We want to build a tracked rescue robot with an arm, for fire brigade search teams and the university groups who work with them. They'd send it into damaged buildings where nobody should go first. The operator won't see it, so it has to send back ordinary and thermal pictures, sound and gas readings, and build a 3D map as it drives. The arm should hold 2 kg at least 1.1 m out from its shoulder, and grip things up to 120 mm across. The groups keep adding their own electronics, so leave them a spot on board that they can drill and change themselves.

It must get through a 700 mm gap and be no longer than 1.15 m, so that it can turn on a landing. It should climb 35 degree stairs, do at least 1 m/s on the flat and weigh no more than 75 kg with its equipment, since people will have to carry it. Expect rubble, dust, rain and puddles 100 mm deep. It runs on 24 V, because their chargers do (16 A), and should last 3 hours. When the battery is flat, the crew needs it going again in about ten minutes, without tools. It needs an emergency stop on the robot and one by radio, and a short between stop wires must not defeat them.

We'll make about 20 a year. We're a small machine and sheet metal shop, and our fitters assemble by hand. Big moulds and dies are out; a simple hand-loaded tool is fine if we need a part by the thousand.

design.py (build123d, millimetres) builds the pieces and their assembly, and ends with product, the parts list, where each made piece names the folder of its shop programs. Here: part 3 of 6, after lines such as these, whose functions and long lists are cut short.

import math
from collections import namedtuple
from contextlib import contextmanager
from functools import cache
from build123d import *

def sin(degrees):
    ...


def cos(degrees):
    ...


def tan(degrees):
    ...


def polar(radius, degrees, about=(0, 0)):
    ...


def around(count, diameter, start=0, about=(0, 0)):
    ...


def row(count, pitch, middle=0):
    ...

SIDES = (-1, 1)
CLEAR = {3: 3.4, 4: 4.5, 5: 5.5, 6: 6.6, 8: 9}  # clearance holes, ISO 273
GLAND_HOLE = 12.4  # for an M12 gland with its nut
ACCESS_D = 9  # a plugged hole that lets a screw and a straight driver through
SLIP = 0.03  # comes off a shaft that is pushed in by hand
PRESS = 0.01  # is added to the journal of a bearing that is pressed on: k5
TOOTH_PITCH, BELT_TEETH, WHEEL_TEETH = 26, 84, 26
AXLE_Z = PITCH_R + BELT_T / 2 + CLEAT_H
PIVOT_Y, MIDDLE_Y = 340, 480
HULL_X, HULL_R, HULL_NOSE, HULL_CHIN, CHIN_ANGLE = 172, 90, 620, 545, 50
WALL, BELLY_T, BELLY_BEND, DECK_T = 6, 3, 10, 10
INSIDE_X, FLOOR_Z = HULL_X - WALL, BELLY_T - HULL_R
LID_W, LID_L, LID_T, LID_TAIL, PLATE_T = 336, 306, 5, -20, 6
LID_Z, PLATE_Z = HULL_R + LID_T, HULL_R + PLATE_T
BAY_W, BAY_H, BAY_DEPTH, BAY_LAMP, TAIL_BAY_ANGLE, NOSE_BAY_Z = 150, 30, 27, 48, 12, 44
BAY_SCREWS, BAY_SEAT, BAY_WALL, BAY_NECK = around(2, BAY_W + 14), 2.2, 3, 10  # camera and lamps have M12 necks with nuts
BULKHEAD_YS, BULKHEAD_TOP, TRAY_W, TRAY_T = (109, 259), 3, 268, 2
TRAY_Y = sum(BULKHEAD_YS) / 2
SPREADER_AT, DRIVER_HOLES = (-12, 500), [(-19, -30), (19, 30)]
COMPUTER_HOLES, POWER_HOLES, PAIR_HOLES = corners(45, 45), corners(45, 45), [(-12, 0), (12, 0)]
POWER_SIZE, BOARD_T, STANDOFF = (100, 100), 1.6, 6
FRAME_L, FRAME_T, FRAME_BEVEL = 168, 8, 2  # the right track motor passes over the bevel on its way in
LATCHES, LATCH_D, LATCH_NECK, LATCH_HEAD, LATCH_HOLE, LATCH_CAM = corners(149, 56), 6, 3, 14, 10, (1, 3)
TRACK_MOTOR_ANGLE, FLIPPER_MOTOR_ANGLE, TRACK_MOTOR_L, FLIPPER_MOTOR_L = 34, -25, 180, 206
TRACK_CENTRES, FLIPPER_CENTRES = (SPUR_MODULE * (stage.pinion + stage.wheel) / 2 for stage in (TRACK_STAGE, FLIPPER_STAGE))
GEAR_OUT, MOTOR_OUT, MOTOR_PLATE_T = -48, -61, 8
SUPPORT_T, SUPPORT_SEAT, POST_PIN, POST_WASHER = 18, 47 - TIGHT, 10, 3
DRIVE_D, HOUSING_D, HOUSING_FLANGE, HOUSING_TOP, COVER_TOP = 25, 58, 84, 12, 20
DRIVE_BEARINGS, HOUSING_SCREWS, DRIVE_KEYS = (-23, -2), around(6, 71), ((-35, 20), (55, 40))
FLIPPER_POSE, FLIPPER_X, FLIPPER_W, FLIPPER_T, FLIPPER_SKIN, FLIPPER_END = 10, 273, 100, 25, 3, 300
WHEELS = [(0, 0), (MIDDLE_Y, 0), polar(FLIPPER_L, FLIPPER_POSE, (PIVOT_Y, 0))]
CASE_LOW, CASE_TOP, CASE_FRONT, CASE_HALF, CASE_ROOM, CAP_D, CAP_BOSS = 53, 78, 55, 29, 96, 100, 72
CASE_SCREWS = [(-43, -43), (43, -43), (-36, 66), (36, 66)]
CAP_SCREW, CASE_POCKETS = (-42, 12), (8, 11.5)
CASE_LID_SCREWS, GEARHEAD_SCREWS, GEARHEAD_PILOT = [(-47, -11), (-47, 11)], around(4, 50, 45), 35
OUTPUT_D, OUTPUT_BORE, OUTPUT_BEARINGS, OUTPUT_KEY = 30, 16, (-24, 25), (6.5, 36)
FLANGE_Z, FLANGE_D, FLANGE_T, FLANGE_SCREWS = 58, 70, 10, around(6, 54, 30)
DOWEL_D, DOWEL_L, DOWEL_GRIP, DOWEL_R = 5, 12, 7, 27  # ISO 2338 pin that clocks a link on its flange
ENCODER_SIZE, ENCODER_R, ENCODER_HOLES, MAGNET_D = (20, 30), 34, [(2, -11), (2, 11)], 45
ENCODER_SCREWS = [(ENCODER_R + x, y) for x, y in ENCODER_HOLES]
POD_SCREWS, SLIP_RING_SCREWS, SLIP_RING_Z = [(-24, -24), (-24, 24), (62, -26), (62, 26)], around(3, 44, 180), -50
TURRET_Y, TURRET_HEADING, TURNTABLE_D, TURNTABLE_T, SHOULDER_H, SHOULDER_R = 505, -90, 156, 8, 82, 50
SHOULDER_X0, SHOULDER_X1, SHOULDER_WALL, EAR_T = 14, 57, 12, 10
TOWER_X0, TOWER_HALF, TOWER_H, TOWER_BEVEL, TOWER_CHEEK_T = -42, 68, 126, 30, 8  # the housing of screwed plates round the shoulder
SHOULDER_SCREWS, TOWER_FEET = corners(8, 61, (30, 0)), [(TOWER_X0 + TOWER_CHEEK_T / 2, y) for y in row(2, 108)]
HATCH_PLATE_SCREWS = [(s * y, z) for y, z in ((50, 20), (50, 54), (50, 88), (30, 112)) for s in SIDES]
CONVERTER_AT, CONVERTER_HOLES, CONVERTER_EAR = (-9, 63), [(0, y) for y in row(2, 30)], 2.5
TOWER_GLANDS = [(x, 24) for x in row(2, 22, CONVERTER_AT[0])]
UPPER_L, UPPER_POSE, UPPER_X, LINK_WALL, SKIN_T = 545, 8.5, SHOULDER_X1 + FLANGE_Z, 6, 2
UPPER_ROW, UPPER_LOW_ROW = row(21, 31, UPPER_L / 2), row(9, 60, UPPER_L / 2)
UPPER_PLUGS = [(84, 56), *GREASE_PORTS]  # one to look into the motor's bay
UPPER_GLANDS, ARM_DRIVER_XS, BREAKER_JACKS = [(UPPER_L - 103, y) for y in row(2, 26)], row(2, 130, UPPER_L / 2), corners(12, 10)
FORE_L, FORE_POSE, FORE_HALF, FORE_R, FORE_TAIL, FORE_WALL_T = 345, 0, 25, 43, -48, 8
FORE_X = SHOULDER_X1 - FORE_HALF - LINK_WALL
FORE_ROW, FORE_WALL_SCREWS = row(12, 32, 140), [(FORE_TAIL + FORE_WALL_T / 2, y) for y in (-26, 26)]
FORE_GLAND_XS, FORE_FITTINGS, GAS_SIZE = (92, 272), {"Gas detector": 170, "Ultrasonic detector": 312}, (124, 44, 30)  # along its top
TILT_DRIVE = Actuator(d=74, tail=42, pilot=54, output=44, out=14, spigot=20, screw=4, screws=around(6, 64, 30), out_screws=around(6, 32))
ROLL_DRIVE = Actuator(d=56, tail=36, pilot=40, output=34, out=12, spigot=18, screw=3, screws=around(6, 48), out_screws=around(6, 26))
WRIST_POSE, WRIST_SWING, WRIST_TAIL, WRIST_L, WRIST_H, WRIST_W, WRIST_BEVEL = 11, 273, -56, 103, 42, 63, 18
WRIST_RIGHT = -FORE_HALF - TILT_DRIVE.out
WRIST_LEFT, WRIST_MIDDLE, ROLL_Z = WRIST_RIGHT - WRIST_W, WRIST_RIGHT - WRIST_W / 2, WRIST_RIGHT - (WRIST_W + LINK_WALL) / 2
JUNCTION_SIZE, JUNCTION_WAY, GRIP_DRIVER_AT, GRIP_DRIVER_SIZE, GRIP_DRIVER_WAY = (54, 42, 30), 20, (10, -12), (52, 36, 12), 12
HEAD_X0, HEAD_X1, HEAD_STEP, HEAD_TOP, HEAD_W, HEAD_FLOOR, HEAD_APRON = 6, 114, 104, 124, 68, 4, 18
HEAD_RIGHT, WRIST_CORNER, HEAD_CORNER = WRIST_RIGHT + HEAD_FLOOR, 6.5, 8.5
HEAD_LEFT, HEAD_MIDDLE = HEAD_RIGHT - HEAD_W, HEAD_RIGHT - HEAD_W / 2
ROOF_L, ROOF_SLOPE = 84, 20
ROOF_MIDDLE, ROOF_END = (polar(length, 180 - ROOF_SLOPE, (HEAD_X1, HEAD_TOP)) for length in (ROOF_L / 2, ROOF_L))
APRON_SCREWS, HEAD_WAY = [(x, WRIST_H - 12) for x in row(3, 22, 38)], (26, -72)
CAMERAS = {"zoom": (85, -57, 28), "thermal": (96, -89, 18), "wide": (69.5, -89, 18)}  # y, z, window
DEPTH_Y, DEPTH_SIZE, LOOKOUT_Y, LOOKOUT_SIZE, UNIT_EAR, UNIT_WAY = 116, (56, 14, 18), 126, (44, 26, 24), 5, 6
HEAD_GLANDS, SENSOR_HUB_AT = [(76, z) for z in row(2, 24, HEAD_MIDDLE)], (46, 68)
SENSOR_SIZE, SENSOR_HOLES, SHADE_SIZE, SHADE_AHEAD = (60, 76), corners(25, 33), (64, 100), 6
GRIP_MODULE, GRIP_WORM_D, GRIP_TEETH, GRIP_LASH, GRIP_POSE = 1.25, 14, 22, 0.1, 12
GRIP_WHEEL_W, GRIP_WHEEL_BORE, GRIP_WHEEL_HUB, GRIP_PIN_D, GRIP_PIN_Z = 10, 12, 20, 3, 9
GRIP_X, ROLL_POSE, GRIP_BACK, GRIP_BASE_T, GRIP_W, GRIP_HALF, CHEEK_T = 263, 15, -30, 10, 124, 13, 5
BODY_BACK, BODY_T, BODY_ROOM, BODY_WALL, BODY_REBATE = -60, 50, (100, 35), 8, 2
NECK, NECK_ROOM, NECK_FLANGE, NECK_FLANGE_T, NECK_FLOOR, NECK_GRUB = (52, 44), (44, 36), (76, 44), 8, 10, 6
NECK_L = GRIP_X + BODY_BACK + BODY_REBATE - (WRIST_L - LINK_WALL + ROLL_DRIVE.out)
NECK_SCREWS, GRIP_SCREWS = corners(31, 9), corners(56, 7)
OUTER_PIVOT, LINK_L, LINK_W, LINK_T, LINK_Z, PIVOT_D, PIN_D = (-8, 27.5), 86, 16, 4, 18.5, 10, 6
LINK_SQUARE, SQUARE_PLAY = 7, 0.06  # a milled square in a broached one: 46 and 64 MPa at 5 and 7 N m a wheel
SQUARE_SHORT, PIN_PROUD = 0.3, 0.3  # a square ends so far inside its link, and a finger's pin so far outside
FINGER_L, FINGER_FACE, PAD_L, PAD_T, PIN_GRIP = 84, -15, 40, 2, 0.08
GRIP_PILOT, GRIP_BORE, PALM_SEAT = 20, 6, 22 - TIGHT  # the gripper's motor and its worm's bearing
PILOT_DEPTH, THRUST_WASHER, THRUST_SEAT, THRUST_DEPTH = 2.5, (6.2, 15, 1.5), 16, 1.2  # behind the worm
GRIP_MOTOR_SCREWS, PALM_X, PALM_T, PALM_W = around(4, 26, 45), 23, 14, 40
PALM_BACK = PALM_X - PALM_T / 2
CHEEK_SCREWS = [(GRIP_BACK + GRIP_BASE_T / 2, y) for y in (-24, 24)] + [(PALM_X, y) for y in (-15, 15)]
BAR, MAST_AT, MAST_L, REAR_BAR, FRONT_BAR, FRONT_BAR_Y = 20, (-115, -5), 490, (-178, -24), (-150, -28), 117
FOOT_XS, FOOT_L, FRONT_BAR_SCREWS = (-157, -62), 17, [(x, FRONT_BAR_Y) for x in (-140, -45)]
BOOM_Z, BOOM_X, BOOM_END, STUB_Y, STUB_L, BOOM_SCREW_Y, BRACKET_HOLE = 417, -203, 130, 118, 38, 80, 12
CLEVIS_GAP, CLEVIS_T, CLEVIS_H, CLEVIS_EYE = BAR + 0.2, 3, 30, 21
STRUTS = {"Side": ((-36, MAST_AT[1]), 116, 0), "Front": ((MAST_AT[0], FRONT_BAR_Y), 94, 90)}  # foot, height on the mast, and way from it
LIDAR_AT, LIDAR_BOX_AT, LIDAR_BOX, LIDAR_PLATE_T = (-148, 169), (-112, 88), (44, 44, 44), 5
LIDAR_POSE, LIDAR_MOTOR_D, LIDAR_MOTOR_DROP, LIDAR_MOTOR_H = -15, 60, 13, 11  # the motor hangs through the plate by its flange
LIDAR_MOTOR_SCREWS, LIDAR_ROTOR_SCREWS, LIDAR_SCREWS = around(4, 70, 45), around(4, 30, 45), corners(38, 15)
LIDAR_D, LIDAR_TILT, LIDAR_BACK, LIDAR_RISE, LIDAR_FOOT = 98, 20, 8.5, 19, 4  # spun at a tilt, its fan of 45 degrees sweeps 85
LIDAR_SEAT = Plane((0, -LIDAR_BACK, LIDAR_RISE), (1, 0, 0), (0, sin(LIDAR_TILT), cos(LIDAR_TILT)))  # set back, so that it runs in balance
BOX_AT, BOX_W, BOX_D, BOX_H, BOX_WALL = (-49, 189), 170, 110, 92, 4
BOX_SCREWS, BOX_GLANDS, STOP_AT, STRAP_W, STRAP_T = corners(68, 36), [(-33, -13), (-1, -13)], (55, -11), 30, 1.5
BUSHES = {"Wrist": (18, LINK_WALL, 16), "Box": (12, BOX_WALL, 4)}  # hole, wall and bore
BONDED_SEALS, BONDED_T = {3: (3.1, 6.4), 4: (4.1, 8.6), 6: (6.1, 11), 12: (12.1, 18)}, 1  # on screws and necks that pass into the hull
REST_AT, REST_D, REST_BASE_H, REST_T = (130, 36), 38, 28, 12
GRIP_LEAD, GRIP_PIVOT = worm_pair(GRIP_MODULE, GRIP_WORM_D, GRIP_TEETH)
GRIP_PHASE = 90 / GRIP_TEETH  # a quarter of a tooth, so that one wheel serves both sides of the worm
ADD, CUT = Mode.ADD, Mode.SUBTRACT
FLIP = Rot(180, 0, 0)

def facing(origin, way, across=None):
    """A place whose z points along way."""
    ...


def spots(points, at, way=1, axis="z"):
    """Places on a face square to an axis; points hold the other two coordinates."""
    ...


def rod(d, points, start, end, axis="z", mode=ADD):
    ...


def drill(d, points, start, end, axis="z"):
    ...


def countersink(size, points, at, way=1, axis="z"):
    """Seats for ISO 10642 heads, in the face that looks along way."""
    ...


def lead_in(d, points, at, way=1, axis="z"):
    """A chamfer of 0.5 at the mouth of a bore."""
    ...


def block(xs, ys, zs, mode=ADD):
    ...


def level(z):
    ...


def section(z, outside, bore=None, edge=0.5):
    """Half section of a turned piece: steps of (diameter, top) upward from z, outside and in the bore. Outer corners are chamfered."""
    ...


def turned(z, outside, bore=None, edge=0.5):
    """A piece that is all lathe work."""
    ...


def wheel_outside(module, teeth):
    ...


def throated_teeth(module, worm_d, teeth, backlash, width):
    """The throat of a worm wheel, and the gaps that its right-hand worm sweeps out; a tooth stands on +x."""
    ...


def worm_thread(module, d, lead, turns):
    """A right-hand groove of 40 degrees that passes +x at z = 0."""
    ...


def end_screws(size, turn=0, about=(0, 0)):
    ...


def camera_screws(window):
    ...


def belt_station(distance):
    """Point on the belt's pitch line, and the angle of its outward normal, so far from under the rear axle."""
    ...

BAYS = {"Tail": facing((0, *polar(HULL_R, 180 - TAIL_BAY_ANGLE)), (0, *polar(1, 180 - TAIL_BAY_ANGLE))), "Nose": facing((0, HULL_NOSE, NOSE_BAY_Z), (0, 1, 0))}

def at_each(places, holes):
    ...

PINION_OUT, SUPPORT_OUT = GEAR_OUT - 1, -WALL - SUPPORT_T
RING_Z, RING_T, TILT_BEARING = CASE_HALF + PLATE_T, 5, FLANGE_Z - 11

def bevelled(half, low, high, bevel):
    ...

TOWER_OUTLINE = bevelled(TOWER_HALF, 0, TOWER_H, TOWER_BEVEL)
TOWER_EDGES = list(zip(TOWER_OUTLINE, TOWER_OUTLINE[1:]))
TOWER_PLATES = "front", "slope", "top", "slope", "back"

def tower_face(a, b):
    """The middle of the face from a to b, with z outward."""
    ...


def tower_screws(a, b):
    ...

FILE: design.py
def tower_wall(x, thickness):
    """An end of the housing, tapped along its edges for the plates."""
    with BuildSketch(Plane.YZ.offset(x)) as outline:
        Polygon(*TOWER_OUTLINE, align=None)
    extrude(outline.sketch, thickness)
    with Locations(*[tower_face(*edge) * Pos(*at) for edge in TOWER_EDGES for at in tower_screws(*edge)]):
        Cylinder(3 / 2, 16, mode=CUT)


def make_shoulder_block():
    axis, inside = [(0, SHOULDER_H)], SHOULDER_X1 - LINK_WALL
    with BuildPart() as piece:
        tower_wall(inside, LINK_WALL)
        with BuildSketch(Plane.YZ.offset(SHOULDER_X0)):  # boss, ribs and feet
            Polygon(*bevelled(SHOULDER_R, 0, TOWER_H - 6, 32), align=None)
            Rectangle(2 * TOWER_HALF, EAR_T, align=(Align.CENTER, Align.MIN))
            fillet(vertices().filter_by(lambda v: math.dist((abs(v.X), v.Y), (SHOULDER_R, EAR_T)) < 0.1), 5.2)
        extrude(amount=inside - SHOULDER_X0)
        with BuildSketch(Plane.YZ.offset(SHOULDER_X0)):
            with Locations((0, EAR_T)):
                RectangleRounded(2 * SHOULDER_R - 16, 2 * TOWER_H, 24, align=(Align.CENTER, Align.MIN))
            with Locations((0, SHOULDER_H)):
                Rectangle(2 * TOWER_HALF, TOWER_H, align=(Align.CENTER, Align.MIN))
        extrude(amount=SHOULDER_X1 - SHOULDER_X0 - SHOULDER_WALL, mode=CUT)
        drill(OUTPUT_D, axis, SHOULDER_X0, SHOULDER_X1, "x")
        lead_in(OUTPUT_D, axis, SHOULDER_X1, 1, "x")
        drill(CLEAR[6], at_each(axis, FLANGE_SCREWS), SHOULDER_X0, SHOULDER_X1, "x")
        drill(DOWEL_D, [(-DOWEL_R, SHOULDER_H)], SHOULDER_X0, SHOULDER_X1, "x")
        drill(CLEAR[6], SHOULDER_SCREWS, 0, EAR_T)
    return piece.part


def make_shoulder_cheek():
    with BuildPart() as piece:
        tower_wall(TOWER_X0, TOWER_CHEEK_T)
        with BuildSketch(Plane.YZ.offset(TOWER_X0)):  # the shoulder's screws are driven through this window
            with Locations((0, SHOULDER_H - 16)):
                SlotCenterToCenter(32, 70, rotation=90)
        extrude(amount=TOWER_CHEEK_T, mode=CUT)
        drill(3, HATCH_PLATE_SCREWS, TOWER_X0, TOWER_X0 + TOWER_CHEEK_T, "x")
        drill(4, TOWER_FEET, 0, 11)
    return piece.part


def make_shoulder_hatch():
    with BuildPart() as piece:
        with BuildSketch():
            Polygon(*bevelled(TOWER_HALF - 10, 12, TOWER_H - 6, TOWER_BEVEL - 6), align=None)
            fillet(vertices(), 3)
        extrude(amount=SKIN_T)
        drill(CLEAR[3], HATCH_PLATE_SCREWS, 0, SKIN_T)
    return piece.part


def tower_plate(name, holes=()):
    edge = TOWER_EDGES[TOWER_PLATES.index(name)]
    length = math.dist(*edge)
    with BuildPart() as piece:
        block((TOWER_X0, SHOULDER_X1), row(2, length - 0.4), (0, SKIN_T))
        drill(CLEAR[3], tower_screws(*edge), 0, SKIN_T)
        for d, points in holes:
            drill(d, [(x, z - length / 2) for x, z in points], 0, SKIN_T)
    return piece.part


def make_shoulder_front():
    return tower_plate("front")


def make_shoulder_slope():
    return tower_plate("slope")


def make_shoulder_top():
    return tower_plate("top")


def make_shoulder_back():
    return tower_plate("back", [(GLAND_HOLE, TOWER_GLANDS), (CLEAR[3], at_each([CONVERTER_AT], CONVERTER_HOLES))])


# ---------------------------------------------------------------- upper arm and forearm
UPPER_HALF = CASE_HALF + LINK_WALL
UPPER_ENDS = -CASE_LOW, UPPER_L + CASE_LOW


def both_ends(points):
    return points + [(UPPER_L - x, y) for x, y in points]


def upper_side():
    """A side plate of the upper arm, its inner face on z = 0."""
    block(UPPER_ENDS, (-CASE_LOW, CASE_TOP), (0, LINK_WALL))
    with BuildSketch() as pocket:
        with Locations((UPPER_L / 2, (CASE_TOP - CASE_LOW) / 2)):
            RectangleRounded(UPPER_L - 2 * 76, CASE_TOP + CASE_LOW - 26, 10)
    extrude(pocket.sketch, LINK_WALL - SKIN_T, mode=CUT)
    drill(CLEAR[5], both_ends(CASE_SCREWS), 0, LINK_WALL)
    drill(3, [(x, LINK_WALL / 2) for x in UPPER_ROW], CASE_TOP - 8, CASE_TOP, "y")
    drill(3, [(x, LINK_WALL / 2) for x in UPPER_LOW_ROW], -CASE_LOW, 8 - CASE_LOW, "y")


def make_upper_arm_left():
    with BuildPart() as piece:
        upper_side()
        drill(CAP_BOSS + 0.3, both_ends([(0, 0)]), 0, LINK_WALL)
        drill(CLEAR[4], both_ends([CAP_SCREW]), 0, LINK_WALL)
        drill(ACCESS_D, both_ends(UPPER_PLUGS), 0, LINK_WALL)
    return piece.part


def make_upper_arm_right():  # it is turned end for end
    with BuildPart() as piece:
        upper_side()
        with BuildSketch():
            with Locations(*both_ends([(0, 0)])):
                Circle(25)
            with Locations(*both_ends([(35, 0)])):
                RectangleRounded(66, 36, 4)
        extrude(amount=LINK_WALL, mode=CUT)
        drill(3, both_ends(POD_SCREWS), 0, LINK_WALL)
    return piece.part

UPPER_TOP_SCREWS = [(x, s * (UPPER_HALF - LINK_WALL / 2)) for x in UPPER_ROW for s in SIDES] + both_ends(CASE_LID_SCREWS)
UPPER_BOTTOM_SCREWS = [(x, s * (UPPER_HALF - LINK_WALL / 2)) for x in UPPER_LOW_ROW for s in SIDES]
ARM_DRIVER_SCREWS = at_each([(x, 0) for x in ARM_DRIVER_XS], [p[::-1] for p in DRIVER_HOLES])


def make_upper_arm_top():
    with BuildPart() as piece:
        block(UPPER_ENDS, (-UPPER_HALF, UPPER_HALF), (0, SKIN_T))
        drill(CLEAR[3], UPPER_TOP_SCREWS, 0, SKIN_T)
    return piece.part


def make_upper_arm_bottom():
    with BuildPart() as piece:
        block(UPPER_ENDS, (-UPPER_HALF, UPPER_HALF), (0, SKIN_T))
        drill(CLEAR[3], UPPER_BOTTOM_SCREWS + ARM_DRIVER_SCREWS + at_each([(UPPER_L / 2, 0)], PAIR_HOLES), 0, SKIN_T)
        drill(GLAND_HOLE, UPPER_GLANDS, 0, SKIN_T)
    return piece.part


def forearm_outline(radius, plane=Plane.XY):
    with BuildSketch(plane) as outline:
        with Locations((FORE_TAIL, 0)):
            Rectangle(FORE_L - FORE_TAIL, 2 * radius, align=(Align.MIN, Align.CENTER))
        with Locations((FORE_L, 0)):
            Circle(radius)
    return outline.sketch


def forearm_side(way):
    """A side plate of the forearm, its inner face on z = 0 and its outer face toward way."""
    outer = way * LINK_WALL
    extrude(forearm_outline(FORE_R), outer)
    with BuildSketch() as pocket:
        with Locations((FORE_L / 2, 0)):
            RectangleRounded(FORE_L - 88, 2 * FORE_R - 24, 10)
    extrude(pocket.sketch, way * (LINK_WALL - SKIN_T), mode=CUT)
    drill(CLEAR[4], FORE_WALL_SCREWS, 0, outer)
    drill(3, [(x, outer / 2) for x in FORE_ROW], FORE_R - 8, FORE_R, "y")
    drill(3, [(x, outer / 2) for x in FORE_ROW[1::2]], -FORE_R, 8 - FORE_R, "y")


def make_forearm_right():
    with BuildPart() as piece:
        forearm_side(1)
        drill(OUTPUT_D + 0.2, [(0, 0)], 0, LINK_WALL)
        drill(CLEAR[6], FLANGE_SCREWS, 0, LINK_WALL)
        drill(DOWEL_D, [(-DOWEL_R, 0)], 0, LINK_WALL)
        drill(BUSHES["Wrist"][0], [(FORE_L, 0)], 0, LINK_WALL)
    return piece.part


def make_forearm_left():
    with BuildPart() as piece:
        forearm_side(-1)
        drill(TILT_DRIVE.pilot + 0.2, [(FORE_L, 0)], -LINK_WALL, 0)
        drill(CLEAR[4], at_each([(FORE_L, 0)], TILT_DRIVE.screws), -LINK_WALL, 0)
    return piece.part


def make_forearm_wall():
    with BuildPart() as piece:
        block((FORE_TAIL, FORE_TAIL + FORE_WALL_T), (-FORE_R, FORE_R), (-FORE_HALF, FORE_HALF))
        for s in SIDES:
            drill(4, FORE_WALL_SCREWS, s * (FORE_HALF - 11), s * FORE_HALF)
    return piece.part


FORE_OUT = FORE_HALF + LINK_WALL
FORE_TOP_SCREWS, FORE_BOTTOM_SCREWS = ([(x, s * (FORE_OUT - LINK_WALL / 2)) for x in xs for s in SIDES] for xs in (FORE_ROW, FORE_ROW[1::2]))
DETECTOR_SCREWS = at_each([(x, 0) for x in FORE_FITTINGS.values()], PAIR_HOLES)


def make_forearm_skin():
    with BuildPart() as piece:
        extrude(forearm_outline(FORE_R + SKIN_T), FORE_OUT, both=True)
        extrude(forearm_outline(FORE_R), FORE_OUT, both=True, mode=CUT)
        drill(CLEAR[3], FORE_TOP_SCREWS + DETECTOR_SCREWS, FORE_R, FORE_R + SKIN_T, "y")
        drill(CLEAR[3], FORE_BOTTOM_SCREWS, -FORE_R - SKIN_T, -FORE_R, "y")
        drill(ACCESS_D, DETECTOR_SCREWS, -FORE_R - SKIN_T, -FORE_R, "y")
        drill(GLAND_HOLE, [(x, 0) for x in FORE_GLAND_XS], FORE_R, FORE_R + SKIN_T, "y")
    return piece.part


# ---------------------------------------------------------------- wrist and head
def rim_screws(outline, counts):
    """So many along each edge of an outline, in the middle of its wall."""
    points = []
    for a, b, count in zip(outline, outline[1:] + outline, counts):
        way, length = math.degrees(math.atan2(b[1] - a[1], b[0] - a[0])), math.dist(a, b)
        points += [polar(LINK_WALL / 2, way + 90, polar(along, way, a)) for along in row(count, (length - 28) / max(count - 1, 1), length / 2)]
    return points


WRIST_OUTLINE = [(-z, y) for y, z in bevelled(WRIST_H, -WRIST_L, -WRIST_TAIL, WRIST_BEVEL)]
HEAD_OUTLINE = [(HEAD_X0, WRIST_H), (HEAD_X1, WRIST_H), (HEAD_X1, HEAD_TOP), ROOF_END, (ROOF_END[0], HEAD_STEP), (HEAD_X0, HEAD_STEP)]
WRIST_SCREWS, HEAD_SCREWS = rim_screws(WRIST_OUTLINE, (4, 1, 0, 1, 4, 0)), rim_screws(HEAD_OUTLINE, (3, 2, 2, 1, 1, 2))
ROOF = facing((*ROOF_MIDDLE, HEAD_MIDDLE), (*polar(1, 90 - ROOF_SLOPE), 0), (0, 0, 1))


def case_outline(points, z):
    with BuildSketch(level(z)) as outline:
        Polygon(*points, align=None)
        for a, b, c in zip(points[-1:] + points, points, points[1:] + points):
            hollow = (Vector(b) - Vector(a)).cross(Vector(c) - Vector(b)).Z < 0
            fillet(vertices().sort_by_distance(b)[0], HEAD_CORNER if hollow else 3)
    return outline.sketch


def side_case(points, right, left, floor, corner):
    """A housing that is hollowed from its left side."""
    extrude(case_outline(points, left), right - left)
    with BuildSketch(level(left)) as room:
        Polygon(*points, align=None)
        offset(amount=-LINK_WALL, kind=Kind.INTERSECTION)
        fillet(vertices(), corner)
    extrude(room.sketch, right - left - floor, mode=CUT)


def make_wrist_housing():
    front, tail, roll = (WRIST_L - LINK_WALL, WRIST_L), (WRIST_TAIL, WRIST_TAIL + LINK_WALL), [(0, ROLL_Z)]
    floor = WRIST_RIGHT - LINK_WALL, WRIST_RIGHT
    with BuildPart() as piece:
        side_case(WRIST_OUTLINE, WRIST_RIGHT, WRIST_LEFT, LINK_WALL, WRIST_CORNER)
        drill(3, WRIST_SCREWS, WRIST_LEFT, WRIST_LEFT + 8)
        drill(TILT_DRIVE.spigot, [(0, 0)], *floor)
        drill(CLEAR[4], TILT_DRIVE.out_screws + APRON_SCREWS, *floor)
        drill(ROLL_DRIVE.pilot + 0.2, roll, *front, "x")
        drill(CLEAR[3], at_each(roll, ROLL_DRIVE.screws), *front, "x")
        drill(JUNCTION_WAY, [(0, WRIST_MIDDLE)], *tail, "x")
        drill(3, end_screws(JUNCTION_SIZE, 90, (0, WRIST_MIDDLE)), *tail, "x")
        drill(ACCESS_D, [HEAD_WAY], WRIST_H - LINK_WALL, WRIST_H, "y")
    return piece.part


def make_wrist_cover():
    with BuildPart() as piece:
        extrude(case_outline(WRIST_OUTLINE, -SKIN_T), SKIN_T)
        drill(CLEAR[3], WRIST_SCREWS + at_each([GRIP_DRIVER_AT], PAIR_HOLES), -SKIN_T, 0)
        drill(GRIP_DRIVER_WAY, [GRIP_DRIVER_AT], -SKIN_T, 0)
    return piece.part


def make_head_box():
    inner = HEAD_X1 - LINK_WALL
    with BuildPart() as piece:
        side_case(HEAD_OUTLINE, HEAD_RIGHT, HEAD_LEFT, HEAD_FLOOR, HEAD_CORNER)
        extrude(case_outline([(x, y - HEAD_APRON) for x, y in HEAD_OUTLINE[:2]] + HEAD_OUTLINE[2:], WRIST_RIGHT), HEAD_FLOOR)
        drill(4, APRON_SCREWS, WRIST_RIGHT, HEAD_RIGHT)
        drill(3, HEAD_SCREWS, HEAD_LEFT, HEAD_LEFT + 8)
        for y, z, window in CAMERAS.values():
            drill(window, [(y, z)], HEAD_X1 - 2, HEAD_X1, "x")
            drill(window - 5, [(y, z)], inner, HEAD_X1, "x")
            drill(CLEAR[3], at_each([(y, z)], camera_screws(window)), inner, HEAD_X1, "x")
        for y, size, wall in ((DEPTH_Y, DEPTH_SIZE, (inner - 6, HEAD_X1)), (LOOKOUT_Y, LOOKOUT_SIZE, (ROOF_END[0], ROOF_END[0] + 2 * LINK_WALL))):
            drill(UNIT_WAY, [(y, HEAD_MIDDLE)], *wall, "x")
            drill(3, end_screws(size, 90, (y, HEAD_MIDDLE)), *wall, "x")
        drill(12, HEAD_GLANDS, HEAD_X0, HEAD_X0 + LINK_WALL, "x")  # M12 x 1.5
        drill(ACCESS_D, [HEAD_WAY], WRIST_H, WRIST_H + LINK_WALL, "y")
        with Locations(*[ROOF * Pos(*at) for at in SENSOR_HOLES]):
            Cylinder(3 / 2, 22, mode=CUT)
    return piece.part


def make_head_cover():
    with BuildPart() as piece:
        extrude(case_outline(HEAD_OUTLINE, -SKIN_T), SKIN_T)
        drill(CLEAR[3], HEAD_SCREWS + at_each([SENSOR_HUB_AT], PAIR_HOLES), -SKIN_T, 0)
    return piece.part


def make_shade_plate():
    """It keeps sun and most rain off the boards. These are coated all round their sensors, which have membranes that pass air and sound."""
    with BuildPart() as piece:
        with BuildSketch():
            with Locations((0, SHADE_AHEAD)):
                RectangleRounded(*SHADE_SIZE, 4)
        extrude(amount=SKIN_T)
        drill(CLEAR[3], SENSOR_HOLES, 0, SKIN_T)
    return piece.part


# ---------------------------------------------------------------- gripper
INNER_PIVOTS = [(0, s * GRIP_PIVOT) for s in SIDES]
OUTER_PIVOTS = [(OUTER_PIVOT[0], s * (GRIP_PIVOT + OUTER_PIVOT[1])) for s in SIDES]
LINK_TOP, GRIP_GRUB = LINK_Z + LINK_T, -15


def make_gripper_neck():
    """z along the roll axis from the actuator's flange, x as the fingers open."""
    with BuildPart() as piece:
        for size, z, mode in ((NECK, 0, ADD), (NECK_FLANGE, NECK_L - NECK_FLANGE_T, ADD), (NECK_ROOM, NECK_FLOOR, CUT)):
            with BuildSketch(level(z)):
                RectangleRounded(*size, 9.5 if mode == CUT else 5)
            extrude(amount=NECK_L - z, mode=mode)
        drill(ROLL_DRIVE.spigot, [(0, 0)], 0, NECK_FLOOR)
        drill(CLEAR[3], ROLL_DRIVE.out_screws, 0, NECK_FLOOR)
        drill(4, NECK_SCREWS, NECK_L - NECK_FLANGE_T, NECK_L)
        drill(4, [(0, NECK_GRUB)], -NECK[1] / 2, 0, "y")  # a set screw takes the slip ring's rotor round
    return piece.part


def make_gripper_body():
    """It houses the motor, and has a rebate for the gripper in front and one for the neck behind."""
    front, floor = GRIP_BACK + BODY_REBATE, BODY_BACK + BODY_WALL
    with BuildPart() as piece:
        for size, radius, x0, x1, mode in (((GRIP_W, BODY_T), 5, BODY_BACK, front, ADD), (BODY_ROOM, 6.5, floor, front, CUT),
                ([side + 0.3 for side in NECK_FLANGE], 5, BODY_BACK, BODY_BACK + BODY_REBATE, CUT)):
            with BuildSketch(Plane.YZ.offset(x0)):
                RectangleRounded(*size, radius)
            extrude(amount=x1 - x0, mode=mode)
        block((GRIP_BACK, front), row(2, GRIP_W + 2), row(2, 2 * (GRIP_HALF + CHEEK_T) + 1), CUT)
        drill(33, [(0, 0)], BODY_BACK, floor, "x")
        drill(CLEAR[4], NECK_SCREWS + GRIP_SCREWS, BODY_BACK, front, "x")
    return piece.part


def make_gripper_base():  # a washer in its face takes the worm's thrust as the fingers open
    front = GRIP_BACK + GRIP_BASE_T
    with BuildPart() as piece:
        block((GRIP_BACK, front), (-GRIP_W / 2, GRIP_W / 2), (-GRIP_HALF, GRIP_HALF))
        drill(GRIP_PILOT, [(0, 0)], GRIP_BACK, GRIP_BACK + PILOT_DEPTH, "x")
        drill(CLEAR[GRIP_BORE], [(0, 0)], GRIP_BACK, front, "x")
        drill(THRUST_SEAT, [(0, 0)], front - THRUST_DEPTH, front, "x")
        drill(CLEAR[3], GRIP_MOTOR_SCREWS, GRIP_BACK, front, "x")
        drill(4, GRIP_SCREWS, GRIP_BACK, front, "x")
        drill(4, CHEEK_SCREWS[:2], -GRIP_HALF, GRIP_HALF)
    return piece.part


def make_gripper_cheek():
    half = GRIP_W / 2
    with BuildPart() as piece:
        with BuildSketch():
            Polygon((GRIP_BACK, -half), (2, -half), (PALM_X + 8, -22), (PALM_X + 8, 22), (2, half), (GRIP_BACK, half), align=None)
            fillet(vertices().filter_by(lambda v: v.X > 0), 8)
        extrude(amount=CHEEK_T)
        drill(PIVOT_D, INNER_PIVOTS + OUTER_PIVOTS, 0, CHEEK_T)
        drill(CLEAR[4], CHEEK_SCREWS, 0, CHEEK_T)
        countersink(4, CHEEK_SCREWS, CHEEK_T)
    return piece.part


def make_gripper_palm():  # its double-row 30/8 bearing takes the worm's thrust as the fingers close, 1 kN at the peak
    with BuildPart() as piece:
        block(row(2, PALM_T, PALM_X), row(2, PALM_W), (-GRIP_HALF, GRIP_HALF))
        drill(PALM_SEAT, [(0, 0)], PALM_BACK, PALM_BACK + 11, "x")
        drill(17, [(0, 0)], PALM_BACK, PALM_BACK + PALM_T, "x")
        drill(4, CHEEK_SCREWS[2:], -GRIP_HALF, GRIP_HALF)
    return piece.part


def make_gripper_guard():  # it shuts the gears in between base, palm and cheeks
    back, inside = GRIP_BACK + GRIP_BASE_T + 0.2, wheel_outside(GRIP_MODULE, GRIP_TEETH) / 2 + 1
    with BuildPart() as piece:
        for radius, mode in ((inside + 3, ADD), (inside, CUT)):
            with BuildSketch():
                SlotCenterPoint((back, GRIP_PIVOT), (0, GRIP_PIVOT), 2 * radius)
            extrude(amount=GRIP_HALF - 0.1, both=True, mode=mode)
        block((back, PALM_X), (PALM_W / 2 + 0.2, GRIP_W), (-GRIP_HALF, GRIP_HALF), Mode.INTERSECT)
    return piece.part


GRIP_WORM_HALF = 6


def gripper_worm():
    root, start = GRIP_WORM_D - 2.5 * GRIP_MODULE - 0.4, GRIP_BACK + GRIP_BASE_T + 0.5
    with BuildPart() as piece:
        steps = [(13, -11), (root, -GRIP_WORM_HALF), (GRIP_WORM_D + 2 * GRIP_MODULE, GRIP_WORM_HALF), (root, PALM_BACK), (8 + PRESS / 2, PALM_BACK + 11)]
        revolve(section(start, steps, [(GRIP_BORE, -8), (0, PALM_BACK + 11)], edge=0.3), Axis.Z)
        worm_thread(GRIP_MODULE, GRIP_WORM_D, GRIP_LEAD, 3)
        drill(4, [(0, GRIP_GRUB)], 0, 7, "x")
    return piece.part


def pivot_shaft(d, turn):
    """A shaft between the gripper's cheeks, with a driving square for a link at each end."""
    inside, journal = GRIP_HALF - 0.1, PIVOT_D - 0.05
    steps = [(journal, -inside), (d, inside), (journal, LINK_TOP - SQUARE_SHORT)]
    revolve(section(SQUARE_SHORT - LINK_TOP, steps, edge=0), Axis.Z)
    for s in SIDES:
        with BuildSketch(level(s * LINK_Z)) as waste:
            Circle(PIVOT_D)
            RectangleRounded(LINK_SQUARE - SQUARE_PLAY, LINK_SQUARE - SQUARE_PLAY, 0.25, rotation=turn, mode=CUT)
        extrude(waste.sketch, s * LINK_T, mode=CUT)
        drill(3, [(0, 0)], s * (LINK_TOP - 9), s * LINK_TOP)


def finger_wheel():
    half, top = GRIP_WHEEL_W / 2, GRIP_HALF - 0.5
    with BuildPart() as piece:
        revolve(section(-half, [(wheel_outside(GRIP_MODULE, GRIP_TEETH), half), (GRIP_WHEEL_HUB, top)], [(GRIP_WHEEL_BORE, top)], edge=0), Axis.Z)
        throated_teeth(GRIP_MODULE, GRIP_WORM_D, GRIP_TEETH, GRIP_LASH, GRIP_WHEEL_W)
        drill(GRIP_PIN_D, [(0, GRIP_PIN_Z)], -GRIP_WHEEL_HUB, GRIP_WHEEL_HUB, "x")
    return piece.part


def make_finger_shaft():
    with BuildPart() as piece:
        pivot_shaft(GRIP_WHEEL_BORE - SLIP, -GRIP_PHASE)
        drill(GRIP_PIN_D - 0.02, [(0, GRIP_PIN_Z)], -GRIP_WHEEL_BORE, GRIP_WHEEL_BORE, "x")
    return piece.part


def make_finger_pivot():
    with BuildPart() as piece:
        pivot_shaft(13, 0)
    return piece.part


def make_finger_link():
    with BuildPart() as piece:
        with BuildSketch():
            SlotCenterPoint((LINK_L / 2, 0), (LINK_L, 0), LINK_W)
            Rectangle(LINK_SQUARE, LINK_SQUARE, mode=CUT)
        extrude(amount=LINK_T)
        drill(PIN_D + 0.1, [(LINK_L, 0)], 0, LINK_T)
    return piece.part


def make_pivot_washer():
    return turned(0, [(26, 2)], [(CLEAR[3], 2)], edge=0)


def make_finger():
    """About its inner pin; it grips on its -y side."""
    with BuildPart() as piece:
        with BuildSketch():
            x, y = OUTER_PIVOT
            Polygon((-7, -9), (16, -9), (FINGER_L - PAD_L - 6, FINGER_FACE), (FINGER_L, FINGER_FACE), (FINGER_L, FINGER_FACE + 6), (30, 12),
                (x + 8, y + 9), (x - 11, y + 9), align=None)
            fillet(vertices().filter_by(lambda v: v.X < FINGER_L - 1), 7)
        extrude(amount=LINK_Z - 0.2, both=True)
        drill(PIN_D - PIN_GRIP, [(0, 0), OUTER_PIVOT], -LINK_Z, LINK_Z)
    return piece.part


def make_finger_pad():
    with BuildPart() as piece:
        with BuildSketch():
            RectangleRounded(PAD_L, 2 * LINK_Z - 3, 2)
        extrude(amount=PAD_T)
    return piece.part


def make_finger_pin():
    with BuildPart() as piece:
        revolve(section(-LINK_TOP - PIN_PROUD, [(PIN_D, LINK_TOP + PIN_PROUD)], edge=0.2), Axis.Z)
        for s in SIDES:
            drill(4, [(0, 0)], s * (LINK_TOP - 9), s * (LINK_TOP + PIN_PROUD))
    return piece.part


# ---------------------------------------------------------------- mast, lidar, box and arm rest
SLOT_SIDE = [(9, 10), (3, 10), (3, 8.2), (5.5, 8.2), (5.5, 6.6), (2.8, 3.9), (-2.8, 3.9), (-5.5, 6.6), (-5.5, 8.2), (-3, 8.2), (-3, 10), (-9, 10)]
BAR_OUTLINE = [(x * c - y * s, x * s + y * c) for c, s in ((1, 0), (0, 1), (-1, 0), (0, -1)) for x, y in SLOT_SIDE]
BAR_CORE = 4.2


def bar_section():
    """20 x 20 profile with 6 mm slots and a core for M5."""
    with BuildSketch() as outline:
        Polygon(*BAR_OUTLINE, align=None)
        Circle(BAR_CORE / 2, mode=CUT)
    return outline.sketch


def bar(length, across_x=(), across_y=(), tapped=()):
    """A length of profile along z, with cross holes, and with M5 in the ends listed."""
    with BuildPart() as piece:
        extrude(bar_section(), length)
        for axis, heights in (("x", across_x), ("y", across_y)):
            if heights:
                drill(CLEAR[5], [(0, z) for z in heights], -BAR / 2, BAR / 2, axis)
        for end in tapped:
            drill(5, [(0, 0)], end * length, abs(end * length - 14))
    return piece.part


def strut_span(name):
    """Run and rise from a strut's lower bolt to its upper one."""
    foot, height, _ = STRUTS[name]
    return math.dist(foot, MAST_AT) - BAR / 2 - CLEVIS_EYE, height - BAR - CLEVIS_EYE


def strut(name):
    length = math.hypot(*strut_span(name)) + BAR
    return bar(length, (), (BAR / 2, length - BAR / 2))


CLEVIS_HALF = [(CLEVIS_GAP / 2 + CLEVIS_T, 0), (CLEVIS_GAP / 2 + CLEVIS_T, CLEVIS_H), (CLEVIS_GAP / 2, CLEVIS_H), (CLEVIS_GAP / 2, CLEVIS_T)]
CLEVIS_OUTLINE = CLEVIS_HALF + [(-y, z) for y, z in CLEVIS_HALF[::-1]]


def make_strut_bracket():
    """A clevis that stands on a profile and takes a strut's end on a bolt along y."""
    with BuildPart() as piece:
        with BuildSketch(Plane.YZ):
            Polygon(*CLEVIS_OUTLINE, align=None)
        extrude(amount=BAR / 2, both=True)
        drill(CLEAR[5], [(0, 0)], 0, CLEVIS_T)
        drill(CLEAR[5], [(0, CLEVIS_EYE)], -BAR, BAR, "y")
    return piece.part


def make_mast_foot():
    with BuildPart() as piece:
        extrude(bar_section(), FOOT_L)
        drill(CLEAR[5], [(0, 0)], 0, FOOT_L)
    return piece.part


BOOM_L = MAST_AT[0] - BOOM_X - BAR


def make_mast():
    return bar(MAST_L, (BOOM_Z - BAR,), tapped=(0, 1))


def make_rear_bar():
    return bar(REAR_BAR[1] - REAR_BAR[0], (), (MAST_AT[0] - REAR_BAR[0],))


def make_front_bar():
    return bar(FRONT_BAR[1] - FRONT_BAR[0], (), [x - FRONT_BAR[0] for x, _ in FRONT_BAR_SCREWS])


def make_front_strut():
    return strut("Front")


def make_side_strut():
    return strut("Side")


def make_boom():
    return bar(BOOM_L, tapped=(0, 1))


LIDAR_BAR_Y = MAST_AT[1] - BAR / 2


def make_lidar_bar():
    return bar(BOOM_END - LIDAR_BAR_Y, (BAR / 2,), (BOOM_SCREW_Y - LIDAR_BAR_Y, STUB_Y - LIDAR_BAR_Y))


def make_lidar_post():
    return bar(STUB_L, tapped=(0,))


MAST_PLATE_SCREWS = around(2, BAR + 2 * BRACKET_HOLE)


def make_mast_plate():
    with BuildPart() as piece:
        with BuildSketch():
            RectangleRounded(3 * BAR, BAR + 4, 3)
        extrude(amount=LIDAR_PLATE_T)
        drill(5, MAST_PLATE_SCREWS, 0, LIDAR_PLATE_T)
        drill(CLEAR[5], [(0, 0)], 0, LIDAR_PLATE_T)
    return piece.part


def make_lidar_plate():
    with BuildPart() as piece:
        with BuildSketch():
            left, (x, y) = BOOM_X - BAR / 2, LIDAR_BOX_AT
            Polygon((left, y - 24), (x + 22, y - 24), (x + 22, y + 34), (LIDAR_AT[0] + 38, LIDAR_AT[1]), (LIDAR_AT[0] - 38, LIDAR_AT[1]),
                (left, BOOM_END), align=None)
            fillet(vertices(), 5)
            with Locations(LIDAR_AT):
                Circle(42)
        extrude(amount=-LIDAR_PLATE_T)
        drill(5, [(BOOM_X, BOOM_SCREW_Y)], -LIDAR_PLATE_T, 0)
        drill(CLEAR[5], [(BOOM_X, STUB_Y)], -LIDAR_PLATE_T, 0)
        drill(CLEAR[3], at_each([LIDAR_AT], LIDAR_MOTOR_SCREWS) + at_each([LIDAR_BOX_AT], [p[::-1] for p in PAIR_HOLES]), -LIDAR_PLATE_T, 0)
        drill(LIDAR_MOTOR_D + 0.4, [LIDAR_AT], -LIDAR_PLATE_T, 0)
    return piece.part


def make_lidar_disc():
    with BuildPart() as piece:
        rod(58, [(0, 0)], 0, 2 * LIDAR_RISE)
        split(bisect_by=LIDAR_SEAT, keep=Keep.BOTTOM)
        with BuildSketch(LIDAR_SEAT):
            Circle(LIDAR_D / 2)
            with Locations(*LIDAR_SCREWS):
                Circle(CLEAR[4] / 2, mode=CUT)
        extrude(amount=-LIDAR_PLATE_T)
        drill(16, [(0, 0)], 0, 2 * LIDAR_RISE)
        drill(CLEAR[3], LIDAR_ROTOR_SCREWS, 0, LIDAR_FOOT)
        drill(6.5, LIDAR_ROTOR_SCREWS, LIDAR_FOOT, 2 * LIDAR_RISE)
    return piece.part


def box_tub():
    """The groups' box, bought and drilled for its bolts and for the glands that stand in the lid."""
    with BuildPart() as piece:
        for inset, mode in ((0, ADD), (BOX_WALL, CUT)):
            with BuildSketch(level(inset)):
                RectangleRounded(BOX_W - 2 * inset, BOX_D - 2 * inset, 6 - inset)
            extrude(amount=BOX_H - BOX_WALL - inset, mode=mode)
        drill(CLEAR[4], BOX_SCREWS, 0, BOX_WALL)
        drill(22, BOX_GLANDS, 0, BOX_WALL)
    return piece.part


def box_cover():
    with BuildPart() as piece:
        with BuildSketch():
            RectangleRounded(BOX_W, BOX_D, 6)
        extrude(amount=BOX_WALL)
        drill(CLEAR[4], BOX_SCREWS, 0, BOX_WALL)
        drill(BUSHES["Box"][0], BOX_GLANDS[:1], 0, BOX_WALL)
        drill(22.5, [STOP_AT], 0, BOX_WALL)  # IEC 60947-5-1 panel hole
    return piece.part


REST_SOCKET = 14
REST_SCREW = (0, REST_BASE_H - REST_SOCKET / 2)  # with it out, the fork slides away sideways, and the lid comes off under the folded arm


def make_rest_base():
    with BuildPart() as piece:
        revolve(section(0, [(REST_D, REST_BASE_H)], edge=1), Axis.Z)
        block((-20, 20), (-REST_T / 2 - 0.1, REST_T / 2 + 0.1), (REST_BASE_H - REST_SOCKET, REST_BASE_H), CUT)
        drill(6, [(0, 0)], 0, REST_BASE_H)
        drill(CLEAR[5], [REST_SCREW], -REST_D / 2, 0, "y")
        countersink(5, [REST_SCREW], -REST_D / 2, -1, "y")
        drill(5, [REST_SCREW], 0, REST_D / 2, "y")
    return piece.part


SHOULDER_OVER_LID = SHOULDER_H + TURNTABLE_T + FLANGE_Z - CASE_HALF - LID_T
REST_DROP = (CASE_LOW + SKIN_T) / cos(UPPER_POSE) - (TURRET_Y - REST_AT[1] - REST_T / 2) * tan(UPPER_POSE)
REST_TOP = SHOULDER_OVER_LID - REST_DROP - REST_BASE_H + REST_SOCKET - 0.5


def make_rest_fork():
    """Its long prong lies under the folded upper arm."""
    with BuildPart() as piece:
        with BuildSketch():
            Polygon((-14, 0), (14, 0), (16, 26), (30, REST_TOP), (0, REST_TOP), (-4, 48), (-28, 72), (-42, 64), (-16, 26), align=None)
            fillet(vertices().filter_by(lambda v: v.Y > 1), 3)
        extrude(amount=REST_T / 2, both=True)
        drill(CLEAR[5], [(0, REST_SOCKET / 2)], -REST_T, REST_T)
    return piece.part


# ---------------------------------------------------------------- where everything lies
def side_frame(s, y, out, z=0):
    """z outward on side s of the hull, x forward."""
    return HULL * facing((s * out, y, z), (s, 0, 0))


def spin(angle):
    return Rot(0, 0, angle)


def lift(z):
    return Pos(0, 0, z)


ALONG_X, ON_TOP, UNDER = facing((0, 0, 0), (1, 0, 0)), Rot(-90, 0, 0), Rot(90, 0, 0)
HULL = lift(AXLE_Z)
LID, TRAY = HULL * lift(LID_Z), HULL * Pos(0, TRAY_Y, BULKHEAD_TOP)
SPREADER = HULL * Pos(*SPREADER_AT, FLOOR_Z)
TRACK_MOTORS = {s: side_frame(s, 0, HULL_X) * spin(-TRACK_MOTOR_ANGLE) * Pos(TRACK_CENTRES, 0, MOTOR_OUT) for s in SIDES}
FLIPPER_MOTOR = side_frame(1, PIVOT_Y, HULL_X) * spin(FLIPPER_MOTOR_ANGLE) * Pos(FLIPPER_CENTRES, 0, MOTOR_OUT)
CROSS = side_frame(1, PIVOT_Y, 0) * spin(FLIPPER_POSE)
FLIPPERS = {s: side_frame(s, PIVOT_Y, FLIPPER_X) * spin(s * FLIPPER_POSE) for s in SIDES}
TURRET_UNIT = HULL * Pos(0, TURRET_Y, PLATE_Z - RING_Z) * spin(TURRET_HEADING)
TURRET = HULL * Pos(0, TURRET_Y, PLATE_Z - RING_Z + FLANGE_Z + TURNTABLE_T)
UPPER = TURRET * facing((UPPER_X, 0, SHOULDER_H), (-1, 0, 0), (0, -cos(UPPER_POSE), sin(UPPER_POSE)))
ELBOW = UPPER * Pos(UPPER_L, 0, 0)
FORE = ELBOW * lift(UPPER_X - FORE_X) * Rot(0, 180, 0) * spin(UPPER_POSE + FORE_POSE)
WRIST = FORE * Pos(FORE_L, 0, 0) * spin(WRIST_POSE)
ROLL = WRIST * Pos(WRIST_L - LINK_WALL, 0, ROLL_Z) * ALONG_X
GRIP = WRIST * Pos(GRIP_X, 0, ROLL_Z) * Rot(ROLL_POSE, 0, 0)
BOX = LID * Pos(*BOX_AT)
LIDAR_PLATE = LID * lift(BOOM_Z - BAR / 2)
LIDAR = LIDAR_PLATE * Pos(*LIDAR_AT)
HAND = {-1: "left", 1: "right"}
TEETH = [belt_station((k + 0.5) * TOOTH_PITCH) for k in range(BELT_TEETH)]

WHEEL_PHASES = [min(TEETH, key=lambda tooth: math.dist(tooth[0], centre))[1] for centre in WHEELS]

# ---------------------------------------------------------------- the build sheet
# Each fit() notes a copy's place, its body and its step of the order, so these cannot fall apart.
PLACES, BODIES, BENCHES = {}, {"hull": []}, [[]]
JOINS, JOINTS, COUPLES, LOOPS, STOPS, SPRINGS = [], [], [], [], [], []
UNFOLDED, RAISED = {"elbow": 90}, {"shoulder": 80, "elbow": 170}  # the stowed arm is in the way of the other axes
STRAIGHT = {"elbow": 170}  # bent by only 90, the arm would meet the floor as the shoulder swings it ahead
UP, DOWN, AHEAD, BACK = (0, 0, 1), (0, 0, -1), (1, 0, 0), (-1, 0, 0)


def point(frame, p=(0, 0, 0)):
    return [round(v, 4) for v in (frame * Pos(*p)).position]


def heading(frame, way=UP):
    return [round(v, 6) for v in (frame * Pos(*way)).position - frame.position]


def way_in(frame, way, travel):
    return {"path": [heading(frame, move) for move in way]} if isinstance(way, list) else {"from": heading(frame, way), "travel": travel}


def note(name, body, place):
    PLACES.setdefault(name, []).append(place)
    BODIES.setdefault(body, []).append(f"{name}-{len(PLACES[name])}")
    return BODIES[body][-1]


def fit(name, body, places, way=UP, travel=30, beyond=(), **joins):
    """One step: copies that come from way, in the frame of the first; beyond: the moves before that. Returns the last of them."""
    places = places if isinstance(places, list) else [places]
    copies = [note(name, body, place) for place in places]
    path = {"path": [heading(places[0], [travel * v for v in way]), *beyond]} if beyond else way_in(places[0], way, travel)
    BENCHES[-1].append({"put": copies, **path})
    JOINS.extend([copy, other, kind] for kind, others in joins.items() for other in (others if isinstance(others, list) else [others]) for copy in copies)
    return copies[-1]


def fit_unit(parts, way=UP, travel=30):
    """The fixed and the moving part of a bought unit, each as (name, body, place)."""
    copies = [note(*part) for part in parts]
    BENCHES[-1].append({"put": copies, **way_in(parts[0][2], way, travel)})
    return copies


def fit_bearing(size, place, shaft_body, housing_body, way=UP, travel=30, seat=None, journal=None):
    inner, outer = fit_unit([(f"Bearing {size} inner ring", shaft_body, place), (f"Bearing {size} outer ring", housing_body, place)], way, travel)
    JOINS.extend([ring, other, "press"] for ring, other in ((outer, seat), (inner, journal)) if other)
    return inner, outer


def screws(kind, d, length, body, frame, points=((0, 0),), at=0, way=1, axis="z", beyond=()):
    return fit(f"{kind} screw M{d}x{length}", body, [frame * spot for spot in spots(points, at, way, axis)], UP, length + 1, beyond)


def each(frame, points, z=0):
    return [frame * Pos(x, y, z) for x, y in points]


@contextmanager
def aside(name, frame, way=UP, travel=30, **words):
    """What is fitted inside is built on a bench of its own, and goes in as one."""
    BENCHES.append([])
    yield
    steps = BENCHES.pop()
    BENCHES[0].append({"group": name, "steps": steps})
    BENCHES[-1].append({"put": ["@" + name], **way_in(frame, way, travel), **words})


def hinge(name, on, frame, way=UP, span=None, moves=None, **words):
    JOINTS.append({"name": name, "type": "hinge", "on": on, "moves": moves or name, "at": point(frame), "axis": heading(frame, way),
        **({"range": span} if span else {}), **words})


def fit_box(name, body, frame, d, length, wall, holes=PAIR_HOLES, way=UP):
    """A bought box, screwed on from behind the wall that it stands on."""
    fit(name, body, frame, way)
    screws("Button", d, length, body, frame, holes, -wall, -1)


def fit_gland(body, frame, wall=0):
    fit("Cable gland", body, frame)
    if wall:
        fit("Gland nut", body, frame * lift(-wall) * FLIP, travel=9)


def fit_panel_part(name, frame, wall):
    fit(name, "hull", frame, travel=45)
    fit("Panel nut", "hull", frame * lift(-wall) * FLIP, travel=40)


def fit_board(name, body, frame, holes, height, wall, length):
    """A circuit board on spacers, with screws from behind the wall and nuts on top."""
    screws("Button", 3, length, body, frame, holes, -wall, -1)
    fit(f"Spacer {height}", body, each(frame, holes), travel=length)
    fit(name, body, frame * lift(height))
    fit("Nut M3", body, each(frame, holes, height + BOARD_T))


def fit_encoder(body, frame, beyond=()):
    fit(f"Spacer {STANDOFF}", body, each(frame, ENCODER_SCREWS), UP, 8, beyond)
    fit("Encoder board", body, frame * Pos(ENCODER_R, 0, STANDOFF), UP, 8, beyond)
    screws("Button", 3, 12, body, frame, ENCODER_SCREWS, STANDOFF + BOARD_T, beyond=beyond)


def by_hatch(s, ahead=0, rise=0):
    """The way from the hull's side s out through a hatch."""
    return [(-20 * s, ahead, rise), (0, 0, 2 * HULL_R)]


def build_hull():
    belly = fit("Hull belly", "hull", HULL)
    sides = [fit(f"Hull side {HAND[s]}", "hull", side_frame(1, 0, s * HULL_X + WALL * (s < 0)), (0, 0, s), weld=belly) for s in SIDES]
    frame = fit("Battery frame", "hull", HULL * Pos(0, TRAY_Y, FLOOR_Z), travel=190, weld=[belly, *sides])
    # The bulkheads are welded on their outer faces only, so that no bead stands in the battery's way.
    fit("Bulkhead", "hull", [HULL * Pos(0, y) * UNDER for y in BULKHEAD_YS], (0, 1, 0), 190, weld=[frame, *sides])
    fit("Heat spreader", "hull", SPREADER, travel=190, weld=belly)
    fit("Deck frame", "hull", HULL * lift(HULL_R), weld=[belly, *sides])
    for x, y in LATCHES:  # each on a bed of sealant
        fit("Latch socket", "hull", HULL * Pos(x, TRAY_Y + y, FLOOR_Z + FRAME_T), UP, 10, by_hatch(math.copysign(1, x)), press=frame)
    for end, place in BAYS.items():
        bay, necks, floor = HULL * place, [(x, 0) for x in row(3, BAY_LAMP)], BAY_WALL - BAY_DEPTH
        with aside(f"{end.lower()} bay", bay, travel=40):
            fit(f"{end} camera bay", "hull", bay, glue=belly)  # its screws hold it, and a bed of polyurethane sealant keeps water out
            fit("Bonded seal M12", "hull", each(bay, necks, floor), travel=30)
            fit("Hull camera", "hull", bay * lift(floor + BONDED_T), travel=40)
            fit("Hull lamp", "hull", each(bay, necks[::2], floor + BONDED_T), travel=40)
            fit("Gland nut", "hull", each(bay * FLIP, necks, BAY_DEPTH), travel=9)
        fit("Bonded seal M3", "hull", each(bay, BAY_SCREWS, BAY_SEAT))
        fit("Bay screw", "hull", each(bay, BAY_SCREWS, BAY_SEAT + BONDED_T), travel=7)
    fit_encoder("hull", side_frame(1, PIVOT_Y, -INSIDE_X), by_hatch(-1))


def build_gearmotor(name, parts, stage, body, place, angle, phase, path):
    """A gearmotor with its pinion and the pinion's bearing, built as one unit, at angle from a gear that stands at phase.
    It comes along path, moves into mesh, and is pushed home on its three posts."""
    rotor, seat = place * spin(180 + (180 - (phase - angle) * stage.wheel) / stage.pinion), place * lift(SUPPORT_OUT - MOTOR_OUT)
    plate, gear, support = parts
    with aside(body, HULL, [heading(place, (0, 0, 0.5 - WALL)), heading(place, (3.8, 0, 0)), *path]):
        fit_unit([(f"{name} case", "hull", place), (f"{name} shaft", body, rotor)])
        fit(plate, "hull", place, travel=55)
        screws("Countersunk", 5, 16, "hull", place, stage.screws, MOTOR_PLATE_T)
        gear = fit(gear, body, rotor * lift(PINION_OUT - MOTOR_OUT), travel=40)
        with aside(f"{body} support", place, travel=55):
            support = fit(support, "hull", seat)
            fit_bearing(stage.bearing, seat, body, "hull", DOWN, seat=support)
            fit("Motor post", "hull", each(place, stage.posts, MOTOR_PLATE_T), DOWN, press=support)
        fit("Post washer", "hull", each(place, stage.posts, -POST_WASHER), DOWN)
        screws("Cap", 6, 16, "hull", place, stage.posts, -POST_WASHER, -1)
    fit("Post washer", "hull", each(place, stage.posts, -MOTOR_OUT))
    screws("Cap", 6, 16, "hull", place, stage.posts, POST_WASHER - MOTOR_OUT)
    hinge(body, "hull", place)
    return gear


def build_track_drive(s):
    body, frame = f"{HAND[s]} track", side_frame(s, 0, HULL_X)
    turning = frame * spin(s * WHEEL_PHASES[0])
    with aside(f"{body} cartridge", frame, travel=50):
        shaft = fit("Drive shaft", body, turning)
        # Back to back, the pair takes the moment of the overhung wheel.
        fit_bearing(7005, frame * lift(DRIVE_BEARINGS[1] + 12) * FLIP, body, "hull", UP, 65, journal=shaft)
        fit("Inner spacer", body, frame * lift(DRIVE_BEARINGS[0] + 12), DOWN, 50)
        fit("Outer spacer", "hull", frame * lift(DRIVE_BEARINGS[0] + 12), DOWN, 50)
        fit_bearing(7005, frame * lift(DRIVE_BEARINGS[0]), body, "hull", DOWN, 40, journal=shaft)
        fit("Drive housing", "hull", frame, DOWN, 65)
        z, length = DRIVE_KEYS[0]
        fit(f"Key {length}", body, turning * Pos(DRIVE_D / 2, 0, z), [(4.2, 0, 0), (0, 0, -25)])
    with aside(f"{body} seal", frame, travel=105):
        cover = fit("Seal cover", "hull", frame)
        fit("Drive seal", "hull", frame * lift(COVER_TOP - 8.5), DOWN, press=cover)
    screws("Countersunk", 5, 25, "hull", frame, HOUSING_SCREWS, COVER_TOP)
    gear = fit("Track gear", body, turning * lift(GEAR_OUT), DOWN, 30, by_hatch(s, 85, 60))
    fit("Gear washer", body, turning * lift(GEAR_OUT) * FLIP, UP, 5, by_hatch(s, 85, 60))
    screws("Cap", 8, 20, body, turning, at=GEAR_OUT - 4, way=-1, beyond=by_hatch(s, 85, 60))
    hinge(body, "hull", frame)
    return gear
